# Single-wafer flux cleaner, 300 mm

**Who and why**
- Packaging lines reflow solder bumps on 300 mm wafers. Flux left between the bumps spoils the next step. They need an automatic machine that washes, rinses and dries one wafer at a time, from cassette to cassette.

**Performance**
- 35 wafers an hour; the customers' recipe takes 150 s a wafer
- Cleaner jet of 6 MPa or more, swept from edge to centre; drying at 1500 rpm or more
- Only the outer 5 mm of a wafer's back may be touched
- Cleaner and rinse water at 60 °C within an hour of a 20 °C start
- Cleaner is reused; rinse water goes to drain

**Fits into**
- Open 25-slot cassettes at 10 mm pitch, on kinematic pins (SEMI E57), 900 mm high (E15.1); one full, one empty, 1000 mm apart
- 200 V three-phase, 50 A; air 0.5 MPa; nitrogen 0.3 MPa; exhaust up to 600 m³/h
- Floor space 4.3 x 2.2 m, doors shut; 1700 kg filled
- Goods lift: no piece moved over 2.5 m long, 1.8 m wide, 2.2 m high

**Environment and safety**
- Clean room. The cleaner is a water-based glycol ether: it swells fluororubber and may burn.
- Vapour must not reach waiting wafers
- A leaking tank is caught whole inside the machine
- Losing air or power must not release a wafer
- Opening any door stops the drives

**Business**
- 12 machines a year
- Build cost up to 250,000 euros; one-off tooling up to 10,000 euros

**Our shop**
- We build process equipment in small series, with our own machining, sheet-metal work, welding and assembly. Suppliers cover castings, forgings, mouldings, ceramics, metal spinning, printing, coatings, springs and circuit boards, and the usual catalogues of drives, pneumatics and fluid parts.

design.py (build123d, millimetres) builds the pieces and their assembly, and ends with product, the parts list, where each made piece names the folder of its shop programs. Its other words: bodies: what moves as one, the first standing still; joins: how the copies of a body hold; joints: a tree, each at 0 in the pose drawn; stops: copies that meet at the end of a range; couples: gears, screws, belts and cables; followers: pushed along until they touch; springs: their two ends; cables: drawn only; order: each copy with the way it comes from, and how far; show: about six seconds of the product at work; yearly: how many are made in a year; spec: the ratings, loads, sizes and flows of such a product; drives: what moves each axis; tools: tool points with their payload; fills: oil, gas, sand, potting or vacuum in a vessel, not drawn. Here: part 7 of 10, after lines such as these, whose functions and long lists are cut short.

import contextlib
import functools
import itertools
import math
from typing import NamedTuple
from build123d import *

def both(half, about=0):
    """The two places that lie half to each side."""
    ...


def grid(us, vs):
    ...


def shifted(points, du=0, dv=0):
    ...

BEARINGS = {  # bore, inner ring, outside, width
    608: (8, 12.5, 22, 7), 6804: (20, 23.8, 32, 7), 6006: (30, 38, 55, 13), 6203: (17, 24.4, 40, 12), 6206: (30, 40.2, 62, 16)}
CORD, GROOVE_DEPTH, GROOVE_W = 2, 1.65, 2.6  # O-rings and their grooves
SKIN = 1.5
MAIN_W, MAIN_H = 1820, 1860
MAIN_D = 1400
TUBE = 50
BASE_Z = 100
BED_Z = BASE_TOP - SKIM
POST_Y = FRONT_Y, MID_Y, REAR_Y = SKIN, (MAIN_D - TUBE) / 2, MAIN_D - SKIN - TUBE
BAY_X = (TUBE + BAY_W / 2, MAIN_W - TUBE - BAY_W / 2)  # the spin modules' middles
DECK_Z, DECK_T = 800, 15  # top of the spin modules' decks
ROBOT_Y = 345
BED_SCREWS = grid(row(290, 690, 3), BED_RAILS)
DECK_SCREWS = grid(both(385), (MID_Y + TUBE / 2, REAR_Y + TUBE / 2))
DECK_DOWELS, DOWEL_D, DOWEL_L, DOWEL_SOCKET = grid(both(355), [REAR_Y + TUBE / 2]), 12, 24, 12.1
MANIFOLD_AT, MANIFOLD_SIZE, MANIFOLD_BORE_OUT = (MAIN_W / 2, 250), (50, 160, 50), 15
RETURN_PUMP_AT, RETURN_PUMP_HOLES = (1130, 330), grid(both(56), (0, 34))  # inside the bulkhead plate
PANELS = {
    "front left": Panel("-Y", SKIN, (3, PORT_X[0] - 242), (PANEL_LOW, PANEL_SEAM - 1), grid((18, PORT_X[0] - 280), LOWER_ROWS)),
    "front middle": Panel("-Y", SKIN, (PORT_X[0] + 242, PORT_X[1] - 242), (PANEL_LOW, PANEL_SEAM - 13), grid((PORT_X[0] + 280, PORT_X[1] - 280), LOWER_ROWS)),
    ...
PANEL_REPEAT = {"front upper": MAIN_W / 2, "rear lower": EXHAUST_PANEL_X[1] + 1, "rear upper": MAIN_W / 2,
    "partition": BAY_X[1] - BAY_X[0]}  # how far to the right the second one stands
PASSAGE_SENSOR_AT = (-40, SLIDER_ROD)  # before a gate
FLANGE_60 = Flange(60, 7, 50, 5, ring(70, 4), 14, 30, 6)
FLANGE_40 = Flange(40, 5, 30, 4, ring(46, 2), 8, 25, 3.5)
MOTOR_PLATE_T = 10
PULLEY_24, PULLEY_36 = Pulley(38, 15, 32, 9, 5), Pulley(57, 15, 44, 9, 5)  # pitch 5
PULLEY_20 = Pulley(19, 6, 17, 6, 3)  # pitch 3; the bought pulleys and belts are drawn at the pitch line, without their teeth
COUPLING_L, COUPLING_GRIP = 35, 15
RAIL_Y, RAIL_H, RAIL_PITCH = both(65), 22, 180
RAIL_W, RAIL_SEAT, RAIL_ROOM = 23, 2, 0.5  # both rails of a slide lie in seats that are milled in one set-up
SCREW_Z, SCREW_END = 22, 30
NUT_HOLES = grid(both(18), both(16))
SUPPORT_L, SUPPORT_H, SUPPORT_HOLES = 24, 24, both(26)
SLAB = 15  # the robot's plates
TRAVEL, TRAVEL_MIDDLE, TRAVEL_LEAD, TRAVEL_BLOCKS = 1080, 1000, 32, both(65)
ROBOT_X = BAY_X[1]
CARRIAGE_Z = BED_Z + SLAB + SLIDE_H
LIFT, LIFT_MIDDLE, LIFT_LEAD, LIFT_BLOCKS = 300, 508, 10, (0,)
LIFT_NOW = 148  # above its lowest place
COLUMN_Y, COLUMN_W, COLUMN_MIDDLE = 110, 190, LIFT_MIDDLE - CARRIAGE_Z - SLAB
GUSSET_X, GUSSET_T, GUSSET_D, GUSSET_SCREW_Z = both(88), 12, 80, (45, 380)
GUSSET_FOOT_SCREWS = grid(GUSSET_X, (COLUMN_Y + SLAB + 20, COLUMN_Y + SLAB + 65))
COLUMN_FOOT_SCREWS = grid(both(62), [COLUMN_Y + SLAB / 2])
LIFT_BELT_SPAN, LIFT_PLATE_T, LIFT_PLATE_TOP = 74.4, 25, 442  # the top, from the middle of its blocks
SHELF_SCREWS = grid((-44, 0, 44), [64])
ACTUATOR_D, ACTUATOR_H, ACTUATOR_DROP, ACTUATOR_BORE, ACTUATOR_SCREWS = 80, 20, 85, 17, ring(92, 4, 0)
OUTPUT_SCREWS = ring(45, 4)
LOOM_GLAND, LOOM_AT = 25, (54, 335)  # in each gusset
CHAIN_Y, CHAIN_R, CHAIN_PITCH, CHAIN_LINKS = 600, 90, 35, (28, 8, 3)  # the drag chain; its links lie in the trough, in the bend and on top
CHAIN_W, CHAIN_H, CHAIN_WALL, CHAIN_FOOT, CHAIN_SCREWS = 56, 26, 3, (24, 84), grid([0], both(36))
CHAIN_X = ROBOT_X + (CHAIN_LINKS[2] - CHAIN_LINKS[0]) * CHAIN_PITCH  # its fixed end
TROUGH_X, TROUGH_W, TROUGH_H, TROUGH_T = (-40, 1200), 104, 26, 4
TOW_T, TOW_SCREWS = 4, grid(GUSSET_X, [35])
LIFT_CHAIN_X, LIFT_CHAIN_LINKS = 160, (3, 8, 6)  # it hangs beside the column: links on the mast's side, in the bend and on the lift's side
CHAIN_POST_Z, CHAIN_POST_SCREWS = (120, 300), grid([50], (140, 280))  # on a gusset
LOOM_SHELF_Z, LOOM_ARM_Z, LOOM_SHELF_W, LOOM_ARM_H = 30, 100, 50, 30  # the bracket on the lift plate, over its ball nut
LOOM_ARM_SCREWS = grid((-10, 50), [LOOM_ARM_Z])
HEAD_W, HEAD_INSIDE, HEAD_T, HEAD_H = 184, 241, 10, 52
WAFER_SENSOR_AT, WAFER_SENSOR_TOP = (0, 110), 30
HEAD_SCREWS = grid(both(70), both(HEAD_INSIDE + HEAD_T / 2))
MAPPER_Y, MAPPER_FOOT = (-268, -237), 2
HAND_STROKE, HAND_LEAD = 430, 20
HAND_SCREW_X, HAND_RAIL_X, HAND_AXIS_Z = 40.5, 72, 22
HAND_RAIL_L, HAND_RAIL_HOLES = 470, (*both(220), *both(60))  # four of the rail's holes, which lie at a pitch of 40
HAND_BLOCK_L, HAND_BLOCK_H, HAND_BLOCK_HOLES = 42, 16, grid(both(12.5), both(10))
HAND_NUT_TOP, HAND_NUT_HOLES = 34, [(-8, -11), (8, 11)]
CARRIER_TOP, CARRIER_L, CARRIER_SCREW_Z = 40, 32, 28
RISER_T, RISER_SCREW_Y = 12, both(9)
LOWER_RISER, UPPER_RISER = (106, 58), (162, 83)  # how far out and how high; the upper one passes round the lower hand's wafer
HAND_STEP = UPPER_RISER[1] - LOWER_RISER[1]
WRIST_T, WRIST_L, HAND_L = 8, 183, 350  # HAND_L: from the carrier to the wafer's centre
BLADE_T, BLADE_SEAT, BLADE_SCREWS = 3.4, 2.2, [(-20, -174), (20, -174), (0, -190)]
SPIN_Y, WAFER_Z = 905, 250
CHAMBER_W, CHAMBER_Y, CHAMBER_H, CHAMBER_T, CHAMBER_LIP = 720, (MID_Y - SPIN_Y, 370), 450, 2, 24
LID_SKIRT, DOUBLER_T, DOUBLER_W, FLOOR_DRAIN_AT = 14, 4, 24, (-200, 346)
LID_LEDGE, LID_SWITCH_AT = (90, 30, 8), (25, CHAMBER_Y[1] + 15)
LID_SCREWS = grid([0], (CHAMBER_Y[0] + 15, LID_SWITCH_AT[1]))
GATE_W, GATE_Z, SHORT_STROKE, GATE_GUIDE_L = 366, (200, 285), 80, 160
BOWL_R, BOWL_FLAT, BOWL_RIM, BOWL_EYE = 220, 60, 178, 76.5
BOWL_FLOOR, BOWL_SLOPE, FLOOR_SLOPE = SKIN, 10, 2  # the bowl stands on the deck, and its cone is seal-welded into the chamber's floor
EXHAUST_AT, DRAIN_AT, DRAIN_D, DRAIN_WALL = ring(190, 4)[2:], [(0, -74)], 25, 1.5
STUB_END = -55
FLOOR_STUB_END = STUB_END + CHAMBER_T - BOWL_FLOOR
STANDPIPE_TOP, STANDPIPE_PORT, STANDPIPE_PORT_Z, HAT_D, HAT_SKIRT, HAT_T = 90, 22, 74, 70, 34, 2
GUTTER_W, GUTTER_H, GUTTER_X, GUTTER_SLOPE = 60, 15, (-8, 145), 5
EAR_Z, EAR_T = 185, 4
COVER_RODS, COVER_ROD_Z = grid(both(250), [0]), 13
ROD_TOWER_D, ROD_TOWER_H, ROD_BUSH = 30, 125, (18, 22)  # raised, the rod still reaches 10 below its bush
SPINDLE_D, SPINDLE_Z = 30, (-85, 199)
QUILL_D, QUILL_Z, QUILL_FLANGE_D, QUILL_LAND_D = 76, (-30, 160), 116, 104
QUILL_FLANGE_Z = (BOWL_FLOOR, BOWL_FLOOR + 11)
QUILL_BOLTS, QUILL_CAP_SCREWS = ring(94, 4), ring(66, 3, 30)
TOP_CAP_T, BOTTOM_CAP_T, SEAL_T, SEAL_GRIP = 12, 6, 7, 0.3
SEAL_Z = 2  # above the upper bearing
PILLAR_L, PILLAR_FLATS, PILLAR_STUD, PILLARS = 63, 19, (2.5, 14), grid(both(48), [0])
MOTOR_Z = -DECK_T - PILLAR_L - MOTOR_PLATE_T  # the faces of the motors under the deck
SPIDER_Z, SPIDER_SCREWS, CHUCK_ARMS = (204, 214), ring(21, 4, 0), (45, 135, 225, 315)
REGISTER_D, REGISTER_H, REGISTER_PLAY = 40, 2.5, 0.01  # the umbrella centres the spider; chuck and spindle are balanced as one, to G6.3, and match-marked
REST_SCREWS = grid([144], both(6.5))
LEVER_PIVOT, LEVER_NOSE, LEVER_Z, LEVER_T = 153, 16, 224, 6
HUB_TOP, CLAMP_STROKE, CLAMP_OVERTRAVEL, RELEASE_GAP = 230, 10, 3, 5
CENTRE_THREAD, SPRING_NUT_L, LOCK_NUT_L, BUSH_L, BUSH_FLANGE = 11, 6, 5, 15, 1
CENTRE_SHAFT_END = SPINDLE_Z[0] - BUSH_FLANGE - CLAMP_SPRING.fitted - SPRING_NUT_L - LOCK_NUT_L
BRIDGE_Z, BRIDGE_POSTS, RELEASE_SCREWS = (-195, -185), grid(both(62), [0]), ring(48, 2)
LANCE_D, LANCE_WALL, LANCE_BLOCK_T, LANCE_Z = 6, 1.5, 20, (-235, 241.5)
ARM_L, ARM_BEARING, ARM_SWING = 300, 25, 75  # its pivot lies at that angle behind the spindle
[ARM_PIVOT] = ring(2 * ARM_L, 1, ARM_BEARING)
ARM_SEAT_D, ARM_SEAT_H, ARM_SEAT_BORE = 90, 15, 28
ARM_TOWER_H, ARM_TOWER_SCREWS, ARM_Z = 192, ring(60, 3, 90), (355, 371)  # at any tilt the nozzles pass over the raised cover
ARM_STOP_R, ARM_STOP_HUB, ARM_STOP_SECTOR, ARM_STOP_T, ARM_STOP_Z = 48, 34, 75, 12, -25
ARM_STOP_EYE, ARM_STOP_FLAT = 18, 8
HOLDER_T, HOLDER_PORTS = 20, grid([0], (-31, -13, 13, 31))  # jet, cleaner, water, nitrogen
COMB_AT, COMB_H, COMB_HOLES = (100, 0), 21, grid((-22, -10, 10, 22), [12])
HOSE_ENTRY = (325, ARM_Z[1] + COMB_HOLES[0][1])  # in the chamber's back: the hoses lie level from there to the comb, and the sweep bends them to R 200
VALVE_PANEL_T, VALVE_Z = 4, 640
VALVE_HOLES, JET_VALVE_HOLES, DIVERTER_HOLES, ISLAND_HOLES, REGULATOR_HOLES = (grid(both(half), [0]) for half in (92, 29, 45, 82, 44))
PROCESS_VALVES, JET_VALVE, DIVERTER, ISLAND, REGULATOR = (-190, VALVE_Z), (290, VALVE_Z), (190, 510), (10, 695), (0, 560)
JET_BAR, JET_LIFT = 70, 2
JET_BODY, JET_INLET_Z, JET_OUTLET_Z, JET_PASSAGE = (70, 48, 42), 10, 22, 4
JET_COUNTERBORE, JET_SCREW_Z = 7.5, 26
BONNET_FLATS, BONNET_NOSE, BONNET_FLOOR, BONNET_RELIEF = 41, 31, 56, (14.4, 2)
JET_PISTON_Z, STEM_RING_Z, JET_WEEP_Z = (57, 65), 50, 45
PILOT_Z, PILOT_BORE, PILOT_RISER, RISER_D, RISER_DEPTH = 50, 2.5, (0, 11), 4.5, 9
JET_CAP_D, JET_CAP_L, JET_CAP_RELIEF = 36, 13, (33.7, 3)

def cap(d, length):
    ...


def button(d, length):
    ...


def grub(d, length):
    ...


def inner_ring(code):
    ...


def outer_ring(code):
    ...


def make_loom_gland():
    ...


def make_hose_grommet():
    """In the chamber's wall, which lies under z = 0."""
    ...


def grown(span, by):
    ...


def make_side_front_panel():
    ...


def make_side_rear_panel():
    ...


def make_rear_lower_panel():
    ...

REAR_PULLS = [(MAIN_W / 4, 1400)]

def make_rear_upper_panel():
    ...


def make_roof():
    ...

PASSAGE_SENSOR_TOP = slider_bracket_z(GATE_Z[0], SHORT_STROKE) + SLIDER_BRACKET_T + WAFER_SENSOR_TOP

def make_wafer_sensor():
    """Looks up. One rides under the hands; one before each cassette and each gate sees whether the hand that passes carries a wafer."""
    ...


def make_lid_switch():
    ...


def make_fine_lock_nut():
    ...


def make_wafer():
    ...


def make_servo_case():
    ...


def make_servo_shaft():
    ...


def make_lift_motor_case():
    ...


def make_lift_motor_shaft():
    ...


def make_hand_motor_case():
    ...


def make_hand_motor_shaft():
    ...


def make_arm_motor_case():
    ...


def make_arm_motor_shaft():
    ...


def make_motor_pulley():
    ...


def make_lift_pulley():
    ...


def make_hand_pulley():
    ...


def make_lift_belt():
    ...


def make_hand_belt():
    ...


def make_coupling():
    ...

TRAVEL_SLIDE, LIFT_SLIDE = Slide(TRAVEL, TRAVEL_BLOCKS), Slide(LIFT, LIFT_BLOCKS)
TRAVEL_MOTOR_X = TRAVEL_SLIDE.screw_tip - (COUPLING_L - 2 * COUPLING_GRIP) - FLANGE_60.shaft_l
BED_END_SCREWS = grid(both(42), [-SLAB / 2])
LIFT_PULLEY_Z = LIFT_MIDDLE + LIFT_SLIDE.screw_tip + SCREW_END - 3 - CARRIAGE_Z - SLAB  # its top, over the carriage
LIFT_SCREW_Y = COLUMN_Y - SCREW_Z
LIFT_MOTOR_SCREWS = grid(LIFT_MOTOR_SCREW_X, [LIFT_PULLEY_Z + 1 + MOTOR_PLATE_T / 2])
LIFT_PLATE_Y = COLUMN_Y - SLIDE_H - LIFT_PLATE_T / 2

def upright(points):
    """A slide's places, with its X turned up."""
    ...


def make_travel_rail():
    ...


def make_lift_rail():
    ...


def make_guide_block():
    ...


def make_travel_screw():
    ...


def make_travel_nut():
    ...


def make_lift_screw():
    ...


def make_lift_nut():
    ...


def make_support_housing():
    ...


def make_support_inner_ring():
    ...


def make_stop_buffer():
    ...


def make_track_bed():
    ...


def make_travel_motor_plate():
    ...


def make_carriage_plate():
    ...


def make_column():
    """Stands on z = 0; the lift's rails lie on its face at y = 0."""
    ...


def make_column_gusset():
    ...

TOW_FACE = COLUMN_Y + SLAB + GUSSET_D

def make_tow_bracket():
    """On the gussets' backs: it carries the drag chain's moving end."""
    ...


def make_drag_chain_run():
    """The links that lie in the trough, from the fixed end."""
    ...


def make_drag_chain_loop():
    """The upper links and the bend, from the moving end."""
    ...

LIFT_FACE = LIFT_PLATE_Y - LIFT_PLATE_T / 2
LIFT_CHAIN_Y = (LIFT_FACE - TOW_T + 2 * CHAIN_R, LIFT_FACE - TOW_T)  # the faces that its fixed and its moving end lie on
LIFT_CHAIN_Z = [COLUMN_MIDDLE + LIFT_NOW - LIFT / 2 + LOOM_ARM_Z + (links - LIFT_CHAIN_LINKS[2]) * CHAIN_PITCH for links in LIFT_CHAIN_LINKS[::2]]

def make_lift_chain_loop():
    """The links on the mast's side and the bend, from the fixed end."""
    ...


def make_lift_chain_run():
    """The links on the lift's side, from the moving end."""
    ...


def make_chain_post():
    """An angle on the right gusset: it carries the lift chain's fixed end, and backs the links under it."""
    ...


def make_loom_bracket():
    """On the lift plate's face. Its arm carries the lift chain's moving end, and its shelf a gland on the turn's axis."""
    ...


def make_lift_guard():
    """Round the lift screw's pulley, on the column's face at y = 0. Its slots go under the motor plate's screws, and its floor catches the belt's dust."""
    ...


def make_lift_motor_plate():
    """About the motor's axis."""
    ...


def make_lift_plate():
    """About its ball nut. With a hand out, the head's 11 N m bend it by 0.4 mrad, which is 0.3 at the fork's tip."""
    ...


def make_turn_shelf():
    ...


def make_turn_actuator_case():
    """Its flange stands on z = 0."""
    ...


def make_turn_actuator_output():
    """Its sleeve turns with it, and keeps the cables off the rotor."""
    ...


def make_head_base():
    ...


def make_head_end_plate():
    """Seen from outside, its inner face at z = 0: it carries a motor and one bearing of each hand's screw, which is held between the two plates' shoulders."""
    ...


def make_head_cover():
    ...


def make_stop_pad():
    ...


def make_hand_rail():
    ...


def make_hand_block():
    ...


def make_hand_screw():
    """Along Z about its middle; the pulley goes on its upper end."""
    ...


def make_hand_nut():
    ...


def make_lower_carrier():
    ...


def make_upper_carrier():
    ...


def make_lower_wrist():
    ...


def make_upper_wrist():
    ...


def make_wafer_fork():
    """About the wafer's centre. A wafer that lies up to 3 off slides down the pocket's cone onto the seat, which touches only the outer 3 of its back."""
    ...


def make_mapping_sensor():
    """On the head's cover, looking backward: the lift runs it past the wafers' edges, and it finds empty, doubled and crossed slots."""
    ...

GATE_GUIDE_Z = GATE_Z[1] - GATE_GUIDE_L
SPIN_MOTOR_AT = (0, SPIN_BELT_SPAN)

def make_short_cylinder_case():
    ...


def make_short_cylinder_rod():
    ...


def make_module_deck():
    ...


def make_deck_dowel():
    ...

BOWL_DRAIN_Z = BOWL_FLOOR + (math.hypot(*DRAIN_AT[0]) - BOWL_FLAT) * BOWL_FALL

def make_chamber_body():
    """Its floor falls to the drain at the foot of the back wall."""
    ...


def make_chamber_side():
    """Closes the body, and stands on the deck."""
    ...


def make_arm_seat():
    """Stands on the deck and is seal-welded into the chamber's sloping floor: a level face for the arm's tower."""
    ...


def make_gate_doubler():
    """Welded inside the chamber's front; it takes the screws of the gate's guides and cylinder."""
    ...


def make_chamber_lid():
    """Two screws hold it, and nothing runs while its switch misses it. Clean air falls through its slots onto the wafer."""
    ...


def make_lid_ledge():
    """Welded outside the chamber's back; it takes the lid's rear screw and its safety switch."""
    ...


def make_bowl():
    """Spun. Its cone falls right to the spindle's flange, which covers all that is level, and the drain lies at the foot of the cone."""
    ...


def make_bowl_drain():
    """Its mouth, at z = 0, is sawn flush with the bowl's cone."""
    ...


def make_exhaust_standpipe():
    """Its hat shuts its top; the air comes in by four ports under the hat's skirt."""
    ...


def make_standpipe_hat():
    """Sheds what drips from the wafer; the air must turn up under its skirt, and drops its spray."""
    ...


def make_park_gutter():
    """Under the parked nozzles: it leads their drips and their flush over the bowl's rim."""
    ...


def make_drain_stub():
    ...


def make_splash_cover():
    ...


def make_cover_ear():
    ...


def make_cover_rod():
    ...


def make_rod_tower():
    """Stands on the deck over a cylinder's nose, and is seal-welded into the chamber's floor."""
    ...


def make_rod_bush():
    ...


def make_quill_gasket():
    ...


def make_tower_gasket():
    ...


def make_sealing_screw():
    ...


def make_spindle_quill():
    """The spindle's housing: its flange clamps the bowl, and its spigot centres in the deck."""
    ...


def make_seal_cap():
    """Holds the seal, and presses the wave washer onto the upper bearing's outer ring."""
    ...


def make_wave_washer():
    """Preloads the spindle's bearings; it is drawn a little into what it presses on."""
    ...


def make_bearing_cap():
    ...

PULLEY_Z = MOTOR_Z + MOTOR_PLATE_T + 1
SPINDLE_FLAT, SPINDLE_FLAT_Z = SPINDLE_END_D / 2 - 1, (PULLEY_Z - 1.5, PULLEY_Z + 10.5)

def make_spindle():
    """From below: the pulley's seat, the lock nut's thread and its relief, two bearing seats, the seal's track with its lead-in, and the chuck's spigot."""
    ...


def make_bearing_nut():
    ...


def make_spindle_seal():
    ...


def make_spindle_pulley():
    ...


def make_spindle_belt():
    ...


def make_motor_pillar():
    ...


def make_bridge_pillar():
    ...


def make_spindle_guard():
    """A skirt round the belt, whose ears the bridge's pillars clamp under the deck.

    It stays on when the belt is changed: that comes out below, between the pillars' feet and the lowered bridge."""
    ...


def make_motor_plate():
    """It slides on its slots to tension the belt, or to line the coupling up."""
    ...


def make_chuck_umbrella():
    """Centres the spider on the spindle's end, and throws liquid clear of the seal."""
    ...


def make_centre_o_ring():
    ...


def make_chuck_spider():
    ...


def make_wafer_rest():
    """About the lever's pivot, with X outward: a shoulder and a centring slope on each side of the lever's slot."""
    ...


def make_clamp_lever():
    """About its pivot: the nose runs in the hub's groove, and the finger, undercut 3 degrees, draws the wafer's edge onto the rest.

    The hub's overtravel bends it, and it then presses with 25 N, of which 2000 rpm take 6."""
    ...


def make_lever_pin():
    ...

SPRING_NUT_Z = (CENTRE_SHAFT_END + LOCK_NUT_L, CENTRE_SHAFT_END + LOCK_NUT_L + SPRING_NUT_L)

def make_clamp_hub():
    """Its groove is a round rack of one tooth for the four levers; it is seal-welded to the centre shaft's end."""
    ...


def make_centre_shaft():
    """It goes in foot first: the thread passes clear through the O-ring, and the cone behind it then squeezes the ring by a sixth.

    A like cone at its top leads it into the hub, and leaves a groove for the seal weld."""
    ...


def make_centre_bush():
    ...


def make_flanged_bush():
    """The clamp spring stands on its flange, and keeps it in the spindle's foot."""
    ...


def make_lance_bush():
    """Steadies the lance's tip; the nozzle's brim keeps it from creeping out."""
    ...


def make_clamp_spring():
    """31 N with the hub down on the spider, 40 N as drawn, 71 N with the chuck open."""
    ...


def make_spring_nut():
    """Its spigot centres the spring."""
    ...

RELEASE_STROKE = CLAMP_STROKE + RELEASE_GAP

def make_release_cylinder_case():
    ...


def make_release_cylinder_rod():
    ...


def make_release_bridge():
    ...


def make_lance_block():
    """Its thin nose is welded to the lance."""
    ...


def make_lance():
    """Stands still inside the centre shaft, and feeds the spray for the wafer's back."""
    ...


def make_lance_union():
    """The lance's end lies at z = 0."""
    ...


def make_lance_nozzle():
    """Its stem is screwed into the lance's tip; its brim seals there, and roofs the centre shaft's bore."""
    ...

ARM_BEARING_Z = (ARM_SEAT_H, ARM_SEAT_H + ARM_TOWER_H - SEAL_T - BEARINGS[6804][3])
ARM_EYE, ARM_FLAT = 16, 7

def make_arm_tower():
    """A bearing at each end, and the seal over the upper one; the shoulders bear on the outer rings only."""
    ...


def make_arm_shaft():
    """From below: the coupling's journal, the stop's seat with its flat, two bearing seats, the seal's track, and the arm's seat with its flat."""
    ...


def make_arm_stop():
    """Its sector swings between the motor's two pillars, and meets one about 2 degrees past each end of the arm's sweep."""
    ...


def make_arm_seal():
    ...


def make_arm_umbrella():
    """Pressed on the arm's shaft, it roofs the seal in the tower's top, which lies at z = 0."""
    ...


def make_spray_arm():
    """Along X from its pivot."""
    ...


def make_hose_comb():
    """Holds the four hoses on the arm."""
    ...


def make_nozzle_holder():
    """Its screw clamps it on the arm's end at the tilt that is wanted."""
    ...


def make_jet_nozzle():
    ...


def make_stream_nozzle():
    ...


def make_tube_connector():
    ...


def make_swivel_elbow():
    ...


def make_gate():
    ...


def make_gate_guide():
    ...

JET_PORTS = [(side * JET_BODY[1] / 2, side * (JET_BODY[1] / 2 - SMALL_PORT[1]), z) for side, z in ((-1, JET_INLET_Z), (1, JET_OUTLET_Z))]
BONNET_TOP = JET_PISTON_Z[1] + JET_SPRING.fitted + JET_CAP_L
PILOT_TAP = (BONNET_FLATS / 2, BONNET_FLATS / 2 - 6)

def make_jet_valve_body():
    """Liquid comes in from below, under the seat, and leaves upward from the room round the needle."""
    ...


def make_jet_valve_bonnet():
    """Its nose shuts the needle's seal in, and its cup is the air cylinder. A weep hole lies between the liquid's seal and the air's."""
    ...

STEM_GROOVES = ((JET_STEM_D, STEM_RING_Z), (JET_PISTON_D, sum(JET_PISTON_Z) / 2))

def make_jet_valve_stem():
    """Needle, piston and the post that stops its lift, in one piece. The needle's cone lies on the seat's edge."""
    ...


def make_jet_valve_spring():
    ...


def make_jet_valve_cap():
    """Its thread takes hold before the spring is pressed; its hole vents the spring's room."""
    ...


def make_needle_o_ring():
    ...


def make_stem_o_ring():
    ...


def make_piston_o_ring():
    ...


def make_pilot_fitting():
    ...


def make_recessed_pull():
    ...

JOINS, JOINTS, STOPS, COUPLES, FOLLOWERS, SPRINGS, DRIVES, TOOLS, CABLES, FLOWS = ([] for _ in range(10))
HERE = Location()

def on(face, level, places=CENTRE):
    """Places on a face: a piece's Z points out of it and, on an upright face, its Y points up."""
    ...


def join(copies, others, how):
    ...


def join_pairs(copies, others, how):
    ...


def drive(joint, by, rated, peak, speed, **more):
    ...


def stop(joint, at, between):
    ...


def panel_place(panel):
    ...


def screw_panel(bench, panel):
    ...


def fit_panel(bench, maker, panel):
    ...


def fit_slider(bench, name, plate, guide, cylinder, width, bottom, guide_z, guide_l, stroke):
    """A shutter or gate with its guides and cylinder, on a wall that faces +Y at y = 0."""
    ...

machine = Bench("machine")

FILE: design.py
def build_outer_panels():
    fit_panel(machine, make_side_front_panel, PANELS["side front"])
    fit_panel(machine, make_side_rear_panel, PANELS["side rear"])
    for x in (0, PANEL_REPEAT["rear lower"]):
        fit_panel(machine.at(Pos(x, 0, 0)), make_rear_lower_panel, PANELS["rear lower"])
    for k in range(2):
        bay = machine.at(Pos(k * PANEL_REPEAT["rear upper"], 0, 0))
        panel = bay.aside(f"rear panel {k + 1}")
        sheet = panel.put(make_rear_upper_panel, panel_place(PANELS["rear upper"]))
        join(panel.mount(make_recessed_pull, "+Y", MAIN_D, REAR_PULLS), sheet, "snap")
        bay.fit(panel, "+Y")
        screw_panel(bay, PANELS["rear upper"])
    fit_panel(machine, make_roof, PANELS["roof"])


def fit_motor(bench, case, shaft, flange, body, screw_l):
    """A motor whose face lies at the bench's origin, with its shaft along Z."""
    motor = bench.unit(case, shaft, come="-Z", travel=flange.shaft_l + 5, body=body)
    bench.mount(cap(flange.screw, screw_l), "-Z", -flange.t, flange.screws, 140)
    return motor


def fit_sliding_motor(bench, case, shaft, flange, body, plate_t, screw):
    """Its screws come through the plate's slots, and are tightened once the belt is taut."""
    motor = bench.unit(case, shaft, come="-Z", travel=flange.shaft_l + 5, body=body)
    bench.mount(screw, "+Z", plate_t, flange.screws)
    return motor


def fit_pulley(bench, maker, size, flat, body, come="+Z"):
    """A pulley whose hub begins at the bench's origin, with its set screw on the shaft's flat or, beside a key, on its round."""
    wheel = bench.put(maker, HERE, come, 45, body)
    length = 2 * size.screw - 2
    bench.mount(grub(size.screw, length), "+X", flat + length, [(0, size.hub_l / 2)], body=body)
    return wheel


def fit_belt(bench, maker, toward, follows, driven_by, wheels):
    """A belt from the pulley at the bench's origin, toward that angle. wheels: the follower's, then the driver's."""
    [loop] = bench.put(maker, Rot(0, 0, toward), "wound")
    COUPLES.append({"follows": follows, "drive": driven_by, "between": wheels, "belt": loop})


def fit_bearing(bench, code, place, come, housing, shaft, body, travel=60):
    rings = bench.unit(outer_ring(code), inner_ring(code), place, come, travel, body)
    join_pairs(rings, housing + shaft, "press")


def fit_slide(bench, name, slide, now, rail_maker, screw_maker, nut_maker, lead):
    """Rails, ball screw and buffers on a plate; the carriage stands at x = now."""
    rotor = f"{name} screw"
    for y in RAIL_Y:
        blocks = bench.copy(make_guide_block, [Pos(now + x, y, -RAIL_SEAT) for x in slide.blocks], name)
        bench.step(bench.copy(rail_maker, Pos(0, y, -RAIL_SEAT)), "+Z", 60)
        bench.mount(cap(6, 25), "+Z", RAIL_H - 9 - RAIL_SEAT, grid(slide.rail_holes, [y]))
        for carriage in blocks:
            bench.step([carriage], "+X", 2 * slide.reach)
    buffers = bench.mount(make_stop_buffer, "+Z", 0, slide.buffers)
    spindle = bench.aside(rotor)
    screw, ball = spindle.copy(screw_maker, Pos(0, 0, SCREW_Z), rotor), spindle.copy(nut_maker, Pos(now, 0, SCREW_Z), name)
    spindle.step(screw + ball, "+Z", 60)
    for x, come in zip(slide.supports, ("-X", "+X")):
        support = spindle.unit(make_support_housing, make_support_inner_ring, Pos(x, 0), come, 70, rotor)
        join(support[1:], screw, "press")  # a close fit, which the unit's own collar locks against the screw's shoulder
    bench.fit(spindle)
    bench.mount(cap(6, 40), "+Z", SUPPORT_H, grid(slide.supports, SUPPORT_HOLES))
    ends = both(slide.stroke / 2, -now)
    bench.joint(name, "slide", "+X", ends, (now, RAIL_Y[1], RAIL_H))
    bench.joint(rotor, "hinge", "+X", at=(slide.supports[0], 0, SCREW_Z))
    for end, carriage, buffer in zip(ends, (blocks[0], blocks[-1]), buffers):
        stop(name, end, [carriage, buffer])
    COUPLES.append({"follows": rotor, "drive": name, "ratio": -360 / lead, "between": screw + ball, "unit": True})
    return screw


def build_head(shelf):
    """Two hands, each on its own rail and ball screw; the second drive is the first turned end for end."""
    head = shelf.aside("head", Pos(0, 0, ACTUATOR_H + HEAD_T), "turn")
    head.put(make_head_base)
    head.mount(make_wafer_sensor, "+Z", WAFER_SENSOR_TOP, [WAFER_SENSOR_AT])
    head.mount(make_loom_gland, "+Z", 0)
    home = -HAND_STROKE / 2
    hands = [("lower hand", head, home), ("upper hand", head.at(Rot(0, 0, 180)), -home)]
    screws, blocks, nuts = [], [], []
    for name, half, y in hands:
        half.put(make_hand_rail, Pos(HAND_RAIL_X, 0))
        half.mount(cap(3, 12), "+Z", 5.5, grid([HAND_RAIL_X], HAND_RAIL_HOLES))
        blocks += half.put(make_hand_block, Pos(HAND_RAIL_X, y), (0, math.copysign(1, y), 0), body=name)
        screws += half.copy(make_hand_screw, on("-Y", 0, [(HAND_SCREW_X, HAND_AXIS_Z)]), f"{name} screw")
        nuts += half.copy(make_hand_nut, Pos(HAND_SCREW_X, y), name)
        half.step([screws[-1], nuts[-1]], "+Z", 60)
    ends = [half.at(on("-Y", -HEAD_INSIDE)[0]) for _, half, _ in hands]
    pads, motors = [], []
    for k, end in enumerate(ends):
        wall = end.aside(f"head end {k + 1}")
        plate = wall.put(make_head_end_plate)
        for x, hand in ((HAND_SCREW_X, k), (-HAND_SCREW_X, 1 - k)):
            fit_bearing(wall, 608, Pos(x, HAND_AXIS_Z), "-Z", plate, [screws[hand]], f"{hands[hand][0]} screw")
        pads.append(wall.put(make_stop_pad, on("+Z", 0, grid(both(HAND_RAIL_X), [HAND_BLOCK_H - 4])), "-Z"))
        join(pads[-1], plate, "glue")
        motors.append(fit_sliding_motor(wall.at(Pos(0, HAND_AXIS_Z)), make_hand_motor_case, make_hand_motor_shaft, FLANGE_40, f"{hands[k][0]} motor", HEAD_T,
            button(4, 16)))
        end.fit(wall, travel=100)
    head.mount(cap(4, 20), "-Z", -HEAD_T, HEAD_SCREWS)
    for k, ((name, half, y), end, maker) in enumerate(zip(hands, ends, (make_lower_carrier, make_upper_carrier))):
        rotor, spindle = f"{name} motor", f"{name} screw"
        face = end.at(Pos(0, HAND_AXIS_Z))
        plane = face.at(Pos(0, 0, HEAD_T + 1))
        wheels = [fit_pulley(plane.at(Pos(x, 0)), make_hand_pulley, PULLEY_20, FLANGE_40.flat, body)[0] for x, body in ((0, rotor), (HAND_SCREW_X, spindle))]
        head.joint(name, "slide", "+Y", (0, HAND_STROKE), ((1 - 2 * k) * HAND_RAIL_X, home, 10), after={"gate 2": SHORT_STROKE, "lift": -k * HAND_STEP})
        face.joint(spindle, "hinge", "+Z", at=(HAND_SCREW_X, 0, HEAD_T))
        face.joint(rotor, "hinge", "+Z")
        COUPLES.append({"follows": spindle, "drive": name, "ratio": (1 - 2 * k) * 360 / HAND_LEAD, "between": [screws[k], nuts[k]], "unit": True})
        fit_belt(plane, make_hand_belt, 0, rotor, spindle, wheels)
        stop(name, 0, [blocks[k], pads[0][1 - k]])
        stop(name, HAND_STROKE, [blocks[k], pads[1][k]])
        drive(name, motors[k], 85, 250, 600)
        slide = half.at(Pos(0, y), name)
        slide.put(maker)
        slide.mount(cap(3, 16), "+Z", CARRIER_SCREW_Z, shifted(HAND_BLOCK_HOLES, HAND_RAIL_X))
        slide.mount(cap(3, 12), "+Z", CARRIER_TOP, shifted(HAND_NUT_HOLES, HAND_SCREW_X))
    shelf.fit(head)

    top = shelf.at(Pos(0, 0, ACTUATOR_H + HEAD_T), "turn")
    top.mount(cap(5, 20), "+Z", 0, OUTPUT_SCREWS)
    top.put(make_head_cover, on("-Z", HEAD_H + SKIN), travel=100)
    top.mount(button(4, 8), "+Z", HEAD_H + SKIN, HEAD_SCREWS[1::2])
    top.put(make_mapping_sensor, Pos(0, 0, HEAD_H + SKIN))
    top.mount(button(4, 10), "+Z", HEAD_H + SKIN + MAPPER_FOOT, HEAD_SCREWS[::2])
    for name, maker, side, (out, high) in (("lower hand", make_lower_wrist, 1, LOWER_RISER), ("upper hand", make_upper_wrist, -1, UPPER_RISER)):
        hand = top.at(Pos(0, home, high), name)
        hand.put(maker)
        hand.mount(cap(5, 16), "+Z", WRIST_T, grid([side * out], RISER_SCREW_Y))
        seat = hand.at(Pos(0, HAND_L, WRIST_T))
        [fork] = seat.put(make_wafer_fork)
        seat.mount(cap(3, 12), "+Z", BLADE_T, BLADE_SCREWS)
        TOOLS.append({"on": fork, "at": seat.spot(z=BLADE_SEAT), "payload_kg": 0.13})
        if name == "lower hand":
            join(seat.put(make_wafer, Pos(0, 0, BLADE_SEAT)), [fork], "rests")


CHAIN_ENDS = [machine.at(Pos(x, CHAIN_Y, BASE_Z + TROUGH_T + z), body) for x, z, body in ((CHAIN_X, 0, "frame"), (ROBOT_X, 2 * CHAIN_R, "travel"))]
LIFT_CHAIN_ENDS = [(Plane((LIFT_CHAIN_X, y, z), x_dir=(0, 0, -1), z_dir=(0, -1, 0)).location, body) for y, z, body in zip(LIFT_CHAIN_Y, LIFT_CHAIN_Z, ("travel", "lift"))]

def build_robot():
    robot = machine.aside("robot")
    bed = robot.at(Pos(TRAVEL_MIDDLE, ROBOT_Y, BED_Z + SLAB))
    bed.put(make_track_bed)
    screw = fit_slide(bed, "travel", TRAVEL_SLIDE, ROBOT_X - TRAVEL_MIDDLE, make_travel_rail, make_travel_screw, make_travel_nut, TRAVEL_LEAD)
    face = bed.at(on("+X", TRAVEL_MOTOR_X, [(0, SCREW_Z)])[0])
    coupling = face.put(make_coupling, Pos(0, 0, FLANGE_60.shaft_l - COUPLING_GRIP), "-Z", body="travel screw")
    bed.put(make_travel_motor_plate, Pos(TRAVEL_MOTOR_X, 0), "-X")
    bed.mount(cap(6, 20), "-X", TRAVEL_MOTOR_X, BED_END_SCREWS)
    motor = fit_motor(face, make_servo_case, make_servo_shaft, FLANGE_60, "travel screw", 16)
    join(coupling, screw + motor[1:], "clamp")
    drive("travel", motor, 220, 660, 600)

    mast = robot.aside("mast", Pos(ROBOT_X, ROBOT_Y, CARRIAGE_Z + SLAB), "travel")
    mast.put(make_column, Pos(0, COLUMN_Y))
    mast.put(make_column_gusset, [Pos(x, COLUMN_Y + SLAB) for x in GUSSET_X], "+Y")
    mast.mount(cap(6, 20), "-Y", COLUMN_Y + 6.5, grid(GUSSET_X, GUSSET_SCREW_Z))
    for face, x in zip(("-X", "+X"), grown(GUSSET_X, GUSSET_T / 2)):
        mast.mount(make_loom_gland, face, x, shifted([LOOM_AT], COLUMN_Y + SLAB))
    motor_y, middle = LIFT_SCREW_Y + LIFT_BELT_SPAN, COLUMN_MIDDLE
    belt_plane = Plane((0, motor_y, LIFT_PULLEY_Z), x_dir=(0, 1, 0), z_dir=(0, 0, -1)).location
    seat = mast.aside("lift motor")
    seat.put(make_lift_motor_plate, Pos(0, motor_y, LIFT_PULLEY_Z + 1))
    motor = fit_sliding_motor(seat.at(belt_plane * Pos(0, 0, -1 - MOTOR_PLATE_T)), make_lift_motor_case, make_lift_motor_shaft, FLANGE_60, "lift motor",
        MOTOR_PLATE_T, cap(5, 16))
    mast.fit(seat, "+Y")
    mast.mount(cap(5, 30), "-Y", COLUMN_Y - SKIN, LIFT_MOTOR_SCREWS)
    now = LIFT_NOW - LIFT / 2
    fit_slide(mast.at(Plane((0, COLUMN_Y, middle), x_dir=(0, 0, 1), z_dir=(0, -1, 0)).location), "lift", LIFT_SLIDE, now, make_lift_rail, make_lift_screw,
        make_lift_nut, LIFT_LEAD)
    plane = mast.at(belt_plane)
    wheels = fit_pulley(plane, make_motor_pulley, PULLEY_24, FLANGE_60.flat, "lift motor")
    wheels += fit_pulley(plane.at(Pos(-LIFT_BELT_SPAN, 0) * Rot(0, 0, 180)), make_lift_pulley, PULLEY_36, 4.5, "lift screw")
    plane.joint("lift motor", "hinge", "+Z", at=(0, 0, -20))
    fit_belt(plane, make_lift_belt, 180, "lift motor", "lift screw", wheels)
    mast.put(make_lift_guard, Pos(0, COLUMN_Y), [(0, 0, -20), (0, -80, 0)])
    drive("lift", motor, 1000, 3000, 250, brake=True)
    mast.put(make_carriage_plate, Pos(0, 0, -SLAB), "-Z")
    mast.mount(cap(6, 30), "-Z", -SLAB, COLUMN_FOOT_SCREWS + GUSSET_FOOT_SCREWS)
    mast.put(make_tow_bracket, come="+Y")
    mast.mount(cap(5, 16), "+Y", TOW_FACE + TOW_T, TOW_SCREWS)
    robot.fit(mast)

    carriage = robot.at(mast.place, "travel")
    carriage.mount(cap(6, 20), "+Z", -3, TRAVEL_SLIDE.block_screws)
    carriage.mount(cap(5, 20), "+Z", -3, NUT_HOLES)
    lift = carriage.at(Pos(0, 0, middle + now), "lift")
    lift.put(make_lift_plate, Pos(0, LIFT_PLATE_Y), "-Y")
    lift.mount(cap(6, 30), "-Y", LIFT_PLATE_Y - LIFT_PLATE_T / 2 + 3, upright(LIFT_SLIDE.block_screws))
    lift.mount(cap(5, 30), "-Y", LIFT_PLATE_Y - LIFT_PLATE_T / 2 + 3, upright(NUT_HOLES))
    lift.put(make_loom_bracket, come="-Y")
    lift.mount(cap(5, 16), "-Y", LIFT_FACE - TOW_T, LOOM_ARM_SCREWS)
    lift.mount(make_loom_gland, "+Z", LOOM_SHELF_Z + TOW_T)
    carriage.put(make_chain_post, come="+X")
    carriage.mount(cap(5, 16), "+X", GUSSET_X[1] + GUSSET_T / 2 + TOW_T, shifted(CHAIN_POST_SCREWS, COLUMN_Y + SLAB))
    ends = [carriage.at(*end) for end in LIFT_CHAIN_ENDS]
    carriage.step(ends[0].copy(make_lift_chain_loop) + ends[1].copy(make_lift_chain_run), "+X", 120)
    for end in ends:
        end.mount(button(4, 8), "+Z", CHAIN_WALL, CHAIN_SCREWS)
    shelf = lift.at(Pos(0, 0, LIFT_PLATE_TOP + SLAB))
    shelf.put(make_turn_shelf, Pos(0, 0, -SLAB))
    shelf.mount(cap(6, 30), "+Z", 0, SHELF_SCREWS)
    motor = shelf.unit(make_turn_actuator_case, make_turn_actuator_output, travel=ACTUATOR_DROP + 20, body="turn")
    shelf.mount(cap(4, 20), "+Z", 8, ACTUATOR_SCREWS)
    shelf.joint("turn", "hinge", "+Z", (-75, 255))
    drive("turn", motor, 22, 56, 180)
    build_head(shelf)

    machine.fit(robot, [(0, 0, 20), (1800, 0, 0)])
    for place in BED_SCREWS:
        machine.mount(cap(6, 25), "+Z", BED_Z + SLAB, [place], 100)
    machine.step(CHAIN_ENDS[0].copy(make_drag_chain_run) + CHAIN_ENDS[1].copy(make_drag_chain_loop), [(0, 0, 60), (0, 16, 0), (1400, 0, 0)], 0)
    for end in CHAIN_ENDS:
        end.put(button(4, 8), on("+Z", CHAIN_WALL, CHAIN_SCREWS), [(0, 0, 250), (0, 16, 0), (1400, 0, 0)])


def hang_motor(bench, case, shaft, body):
    """A motor on its plate and two pillars under the deck, with its shaft up."""
    bench.put(make_motor_pillar, on("+Z", -DECK_T, PILLARS), "-Z", 20)
    seat = bench.aside(f"{body} seat", Pos(0, 0, MOTOR_Z))
    seat.put(make_motor_plate)
    return seat, fit_motor(seat, case, shaft, FLANGE_60, body, 16)


def close_motor(bench, seat):
    bench.fit(seat, "-Z")
    bench.mount(cap(6, 20), "-Z", MOTOR_Z, PILLARS)


def build_spindle(module, number):
    spin, clamp = f"spindle {number}", f"clamp {number}"
    (low, high), width = QUILL_Z, BEARINGS[6006][3]
    cartridge = module.aside(f"spindle cartridge {number}")
    quill = cartridge.put(make_spindle_quill)
    spindle = cartridge.put(make_spindle, travel=260, body=spin)
    join(cartridge.unit(outer_ring(6006), inner_ring(6006), Pos(0, 0, high - width), body=spin)[1:], spindle, "press")
    fit_bearing(cartridge, 6006, Pos(0, 0, low), "-Z", quill, spindle, spin, 80)
    cartridge.mount(make_bearing_nut, "-Z", low, body=spin)
    cartridge.put(make_bearing_cap, Pos(0, 0, low), "-Z")
    cartridge.mount(button(4, 16), "-Z", low - BOTTOM_CAP_T, QUILL_CAP_SCREWS)
    cartridge.put(make_wave_washer, Pos(0, 0, high))
    lid = cartridge.aside(f"seal cap {number}", Pos(0, 0, high))
    join(lid.put(make_seal_cap), lid.put(make_spindle_seal, Pos(0, 0, SEAL_Z), "-Z"), "press")
    cartridge.fit(lid)
    cartridge.mount(button(4, 16), "+Z", high + TOP_CAP_T - 4.5, QUILL_CAP_SCREWS)
    for maker, z, come in ((make_flanged_bush, SPINDLE_Z[0], "-Z"), (make_centre_bush, SPINDLE_Z[1] - BUSH_L, "+Z")):
        join(cartridge.put(maker, Pos(0, 0, z), come, body=spin), spindle, "press")
    module.put(make_quill_gasket, Pos(0, 0, BOWL_FLOOR), travel=CHAMBER_H)
    module.fit(cartridge, travel=CHAMBER_H + 100)
    module.mount(make_sealing_screw, "+Z", QUILL_FLANGE_Z[1], QUILL_BOLTS)
    module.joint(spin, "hinge", "+Z", at=(0, 0, high - width / 2))

    rotor = module.at(body=spin)
    rotor.put(make_chuck_umbrella)
    rotor.put(make_centre_o_ring, Pos(0, 0, SPIDER_Z[0] + REGISTER_H - GROOVE_W / 2))
    rotor.put(make_chuck_spider, Pos(0, 0, SPIDER_Z[0]))
    rotor.mount(cap(4, 20), "+Z", SPIDER_Z[1] - 4.5, SPIDER_SCREWS)
    plunger = rotor.aside(f"centre shaft {number}", body=clamp)
    stem = plunger.put(make_centre_shaft)
    hub = plunger.put(make_clamp_hub)
    join(hub, stem, "weld")
    join(plunger.put(make_lance_bush, Pos(0, 0, HUB_TOP - BUSH_L)), stem, "press")
    rotor.fit(plunger, travel=400)
    rotor.joint(clamp, "slide", "+Z", (0, CLAMP_STROKE), (0, 0, SPINDLE_Z[1] - BUSH_L / 2))
    lever_l, rests = LEVER_PIVOT - LEVER_NOSE, []
    for letter, angle in zip("abcd", CHUCK_ARMS):
        lever, arm = f"lever {number}{letter}", rotor.at(Rot(0, 0, angle))
        pivot = arm.at(Pos(LEVER_PIVOT, 0, LEVER_Z))
        finger = pivot.aside(f"finger {number}{letter}")
        rests += finger.put(make_wafer_rest)
        jaw = finger.put(make_clamp_lever, body=lever)
        join(finger.mount(make_lever_pin, "+Y", -10), rests[-1:], "press")
        pivot.fit(finger, [(12, 0, 0), (0, 0, 260)])
        arm.put(cap(3, 16), on("-Z", SPIDER_Z[0], REST_SCREWS), [(0, 0, -20), (40, 0, 0), (0, 0, 290)])
        pivot.joint(lever, "hinge", "+Y", (0, math.degrees(math.asin(CLAMP_STROKE / lever_l))))
        COUPLES.append({"follows": lever, "drive": clamp, "ratio": math.degrees(1 / lever_l), "between": jaw + hub})

    behind = module.at(Pos(*SPIN_MOTOR_AT))
    name = f"spin motor {number}"
    wheel = fit_pulley(module.at(Pos(0, 0, PULLEY_Z)), make_spindle_pulley, PULLEY_36, SPINDLE_FLAT, spin, "-Z")
    seat, motor = hang_motor(behind, make_servo_case, make_servo_shaft, name)
    pinion = fit_pulley(seat.at(Pos(0, 0, PULLEY_Z - MOTOR_Z)), make_motor_pulley, PULLEY_24, FLANGE_60.flat, name)
    module.put(make_spindle_guard, Pos(0, 0, -DECK_T), "-Z", 130)
    module.put(make_bridge_pillar, on("+Z", -DECK_T - SKIN, BRIDGE_POSTS), "-Z", 20)
    close_motor(behind, seat)
    behind.joint(name, "hinge", "+Z", at=(0, 0, MOTOR_Z))
    fit_belt(behind.at(Pos(0, 0, PULLEY_Z)), make_spindle_belt, -90, name, spin, pinion + wheel)
    drive(spin, motor, 1.8, 5.4, 12000)

    release = f"release {number}"
    [spring] = rotor.put(make_clamp_spring, Pos(0, 0, SPRING_NUT_Z[1]), "-Z")
    SPRINGS.append({"copy": spring, "from": [spin, module.spot(z=SPINDLE_Z[0] - BUSH_FLANGE)], "to": [clamp, module.spot(z=SPRING_NUT_Z[1])]})
    module.put(make_spring_nut, Pos(0, 0, SPRING_NUT_Z[0]), "-Z", body=clamp)
    collar = module.put(make_fine_lock_nut, Pos(0, 0, CENTRE_SHAFT_END), "-Z", body=clamp)
    bridge = module.aside(f"release bridge {number}")
    seat = bridge.put(make_lance_block, Pos(0, 0, BRIDGE_Z[0]))
    join(bridge.put(make_lance), seat, "weld")
    bridge.put(make_release_bridge, Pos(0, 0, BRIDGE_Z[0]), travel=460)
    ram = bridge.unit(make_release_cylinder_case, make_release_cylinder_rod, Pos(0, 0, BRIDGE_Z[1]), travel=460, body=release)
    bridge.mount(cap(5, 30), "-Z", BRIDGE_Z[0] - LANCE_BLOCK_T / 2, RELEASE_SCREWS)
    module.fit(bridge, "-Z", 480)
    module.mount(cap(6, 20), "-Z", BRIDGE_Z[0], BRIDGE_POSTS)
    module.put(make_lance_nozzle, Pos(0, 0, LANCE_Z[1]))
    module.joint(release, "slide", "+Z", (0, RELEASE_STROKE), (0, 0, BRIDGE_Z[1] + 25))
    stop(release, 0, ram)
    stop(release, RELEASE_STROKE, ram)
    FOLLOWERS.append({"joint": clamp, "between": collar + ram[1:], "toward": -1})
    drive(release, ram, 300, 300, 50)

    wafer = rotor.put(make_wafer, Pos(0, 0, WAFER_Z))
    join(wafer, rests, "rests")  # and the four levers grip its edge
    stop(clamp, 0, jaw + wafer)  # from here the spring bends the levers by the overtravel, until the hub lies on the spider; they are drawn unbent


def build_arm(module, name):
    """Parked, it points forward; its swing brings each of the four nozzles over the wafer's centre in turn."""
    foot = module.at(Pos(*ARM_PIVOT))
    post = foot.aside(f"{name} tower")
    tower = post.put(make_arm_tower, Pos(0, 0, ARM_SEAT_H))
    shaft = post.put(make_arm_shaft, Rot(0, 0, -90), travel=280, body=name)
    for z, come in zip(ARM_BEARING_Z, ("-Z", "+Z")):
        fit_bearing(post, 6804, Pos(0, 0, z), come, tower, shaft, name, 180)
    join(post.put(make_arm_seal, Pos(0, 0, ARM_SEAT_H + ARM_TOWER_H - SEAL_T), travel=180), tower, "press")
    foot.put(make_tower_gasket, Pos(0, 0, ARM_SEAT_H), travel=CHAMBER_H)
    foot.fit(post, travel=CHAMBER_H + 60)
    foot.mount(make_sealing_screw, "+Z", ARM_SEAT_H + 8, ARM_TOWER_SCREWS)
    join(foot.put(make_arm_umbrella, Pos(0, 0, ARM_SEAT_H + ARM_TOWER_H), travel=180, body=name), shaft, "press")
    dog = foot.at(Pos(0, 0, ARM_STOP_Z) * Rot(0, 0, -90), name)
    dog.put(make_arm_stop, come="-Z")
    dog.mount(grub(5, 8), "-X", -ARM_STOP_FLAT - 8)
    coupling = foot.put(make_coupling, Pos(0, 0, MOTOR_Z + FLANGE_60.shaft_l - COUPLING_GRIP), "-Z", body=name)
    seat, motor = hang_motor(foot, make_arm_motor_case, make_arm_motor_shaft, name)
    close_motor(foot, seat)
    join(coupling, shaft + motor[1:], "clamp")

    top = foot.at(Pos(0, 0, sum(ARM_Z) / 2) * Rot(0, 0, -90), name)
    arm = top.aside(f"{name} boom")
    arm.put(make_spray_arm)
    ridge = (ARM_Z[1] - ARM_Z[0]) / 2
    arm.mount(make_hose_comb, "+Z", ridge, [COMB_AT])
    arm.mount(cap(4, 30), "+Z", ridge + COMB_H, [COMB_AT])
    tip = arm.at(Pos(ARM_L, 0))
    tip.put(make_nozzle_holder, come="+X")
    tip.mount(cap(6, 30), "+X", HOLDER_T / 2)
    tip.mount(make_jet_nozzle, "-Z", -10, HOLDER_PORTS[:1])
    tip.mount(make_stream_nozzle, "-Z", -10, HOLDER_PORTS[1:])
    tip.mount(make_swivel_elbow, "+Z", 10, HOLDER_PORTS)
    foot.fit(arm, travel=160)
    top.mount(grub(5, 8), "-X", -ARM_FLAT - 8)
    foot.joint(name, "hinge", "-Z", (0, ARM_SWING), (0, 0, ARM_BEARING_Z[1]))
    drive(name, motor, 4, 4, 60)


def build_module(number):
    module = machine.aside(f"spin module {number}", Pos(BAY_X[number - 1], SPIN_Y, DECK_Z))
    deck = module.put(make_module_deck)
    join(module.mount(make_deck_dowel, "+Z", 0, shifted(DECK_DOWELS, 0, -SPIN_Y)), deck, "press")

    chamber = module.aside(f"chamber {number}")
    body = chamber.put(make_chamber_body)
    for x, come in zip(both((CHAMBER_W - CHAMBER_T) / 2), ("-X", "+X")):
        join(chamber.put(make_chamber_side, Pos(x, 0), come), body, "weld")
    join(chamber.put(make_gate_doubler, Pos(0, CHAMBER_Y[0] + CHAMBER_T), [(0, 60, 0), (0, 0, CHAMBER_H)]), body, "weld")
    join(chamber.put(make_lid_ledge, Pos(0, 0, CHAMBER_H), "+Y"), body, "weld")
    join(chamber.put(make_drain_stub, Pos(*FLOOR_DRAIN_AT, FLOOR_STUB_END), "-Z", 80), body, "weld")
    basin = chamber.aside(f"bowl {number}")
    bowl = basin.put(make_bowl)
    pipes = basin.put(make_exhaust_standpipe, on("+Z", STUB_END, EXHAUST_AT), "-Z", 110)
    join(pipes + basin.put(make_bowl_drain, on("+Z", BOWL_DRAIN_Z, DRAIN_AT), "-Z", 80), bowl, "weld")
    join_pairs(basin.mount(make_standpipe_hat, "+Z", STANDPIPE_TOP, EXHAUST_AT, BOWL_RIM), pipes, "weld")
    chamber.fit(basin, [(0, 0, 80), (0, 40, 0), (0, 0, CHAMBER_H)])
    towers = chamber.mount(make_rod_tower, "+Z", 0, COVER_RODS, CHAMBER_H)
    join(bowl + towers + chamber.mount(make_arm_seat, "+Z", 0, [ARM_PIVOT], CHAMBER_H), body, "weld")
    parked = math.degrees(math.atan2(ARM_PIVOT[1] - ARM_L, ARM_PIVOT[0]))
    gutter = chamber.put(make_park_gutter, Rot(0, 0, parked) * Pos(BOWL_R - 3, 0, BOWL_RIM) * Rot(0, -GUTTER_SLOPE, 0), [(0, 0, 20), (0, 40, 0), (0, 0, CHAMBER_H)])
    join(gutter, bowl, "weld")
    module.fit(chamber, travel=80)
    build_spindle(module, number)

    name = f"cover {number}"
    rams = [module.unit(make_short_cylinder_case, make_short_cylinder_rod, Pos(*rod, -DECK_T), "-Z", body=name) for rod in COVER_RODS]
    join_pairs(module.mount(make_rod_bush, "+Z", ROD_TOWER_H, COVER_RODS), towers, "press")
    module.mount(make_cover_rod, "+Z", COVER_ROD_Z, COVER_RODS, ROD_TOWER_H, name)
    cover = module.aside(f"splash cover {number}", body=name)
    shell = cover.put(make_splash_cover)
    for turn, come in ((0, "+X"), (180, "-X")):
        join(cover.put(make_cover_ear, Pos(0, 0, EAR_Z) * Rot(0, 0, turn), come), shell, "weld")
    module.fit(cover, [(0, 0, 180), (0, 40, 0), (0, 0, 220)])
    module.mount(cap(6, 12), "+Z", EAR_Z + EAR_T, COVER_RODS, body=name)
    module.joint(name, "slide", "+Z", (0, SHORT_STROKE), (*COVER_RODS[0], ROD_TOWER_H - ROD_BUSH[1] / 2))
    stop(name, 0, rams[0])
    stop(name, SHORT_STROKE, rams[0])
    drive(name, rams[0], 260, 310, 100, brake=True)

    build_arm(module, f"arm {number}")

    join(module.mount(make_hose_grommet, "+Y", CHAMBER_Y[1], [HOSE_ENTRY]), body, "snap")
    module.put(make_lid_switch, Pos(*LID_SWITCH_AT, CHAMBER_H - 1), "-Z")
    module.put(make_chamber_lid, Pos(0, 0, CHAMBER_H))
    module.mount(button(4, 8), "+Z", CHAMBER_H + SKIN, LID_SCREWS)
    machine.fit(module, [(0, 0, 240), (0, 820, 0)])
    union = machine.at(module.place).put(make_lance_union, Pos(0, 0, LANCE_Z[0]), [(0, 0, -40), (0, 600, 0)])
    join(union, [f"Lance-{number}"], "crimp")  # its nut swages a ferrule onto the lance
    machine.mount(cap(6, 25), "+Z", DECK_Z, shifted(DECK_SCREWS, BAY_X[number - 1]))
    wall = machine.at(module.place * Pos(0, CHAMBER_Y[0]) * Rot(0, 0, 180))
    fit_slider(wall, f"gate {number}", make_gate, make_gate_guide, (make_short_cylinder_case, make_short_cylinder_rod), GATE_W, GATE_Z[0], GATE_GUIDE_Z,
        GATE_GUIDE_L, SHORT_STROKE)
    wall.mount(make_wafer_sensor, "+Z", PASSAGE_SENSOR_TOP, [PASSAGE_SENSOR_AT])
    TOOLS.append({"on": f"Chuck spider-{number}", "at": module.spot(z=WAFER_Z), "payload_kg": 0.13})


def build_jet_valve(panel, number):
    name = f"jet valve {number}"
    seat = panel.at(on("+Y", VALVE_PANEL_T, [JET_VALVE])[0])
    valve = seat.aside(name)
    body = valve.put(make_jet_valve_body)
    valve.put(make_needle_o_ring, Pos(0, 0, BONNET_NOSE - GROOVE_W / 2))
    bonnet = valve.put(make_jet_valve_bonnet)
    piston = valve.aside(f"{name} piston", body=name)
    stem = piston.put(make_jet_valve_stem)
    for maker, (_, z) in zip((make_stem_o_ring, make_piston_o_ring), STEM_GROOVES):
        piston.put(maker, Pos(0, 0, z), "-Z")
    valve.fit(piston, travel=100)
    [spring] = valve.put(make_jet_valve_spring, Pos(0, 0, JET_PISTON_Z[1]))
    plug = valve.put(make_jet_valve_cap, Pos(0, 0, BONNET_TOP))
    for face, (mouth, _, z) in zip(("-Y", "+Y"), JET_PORTS):
        valve.mount(make_tube_connector, face, mouth, [(0, z)])
    valve.mount(make_pilot_fitting, "+Y", PILOT_TAP[0], [(0, PILOT_Z)])
    seat.fit(valve)
    seat.mount(cap(4, 30), "+Z", JET_SCREW_Z, JET_VALVE_HOLES, 130)
    valve.joint(name, "slide", "+Z", (0, JET_LIFT), (0, 0, JET_BODY[2]))
    SPRINGS.append({"copy": spring, "from": ["frame", valve.spot(z=BONNET_TOP - JET_CAP_L)], "to": [name, valve.spot(z=JET_PISTON_Z[1])]})
    stop(name, 0, stem + body)
    stop(name, JET_LIFT, stem + plug)
    drive(name, bonnet + stem, 360, 360, 50)
    inlet, outlet = (valve.spot(0, mouth, z) for mouth, _, z in JET_PORTS)
    FLOWS.append({"of": "water", "bar": JET_BAR, "in": inlet, "out": outlet, "open": {name: JET_LIFT}, "shut": {name: 0}, "bore": 1})


[MANIFOLD_PLACE] = on("+Y", MID_Y + TUBE, [MANIFOLD_AT])
[RETURN_PUMP_PLACE] = on("-X", MAIN_W, [RETURN_PUMP_AT])
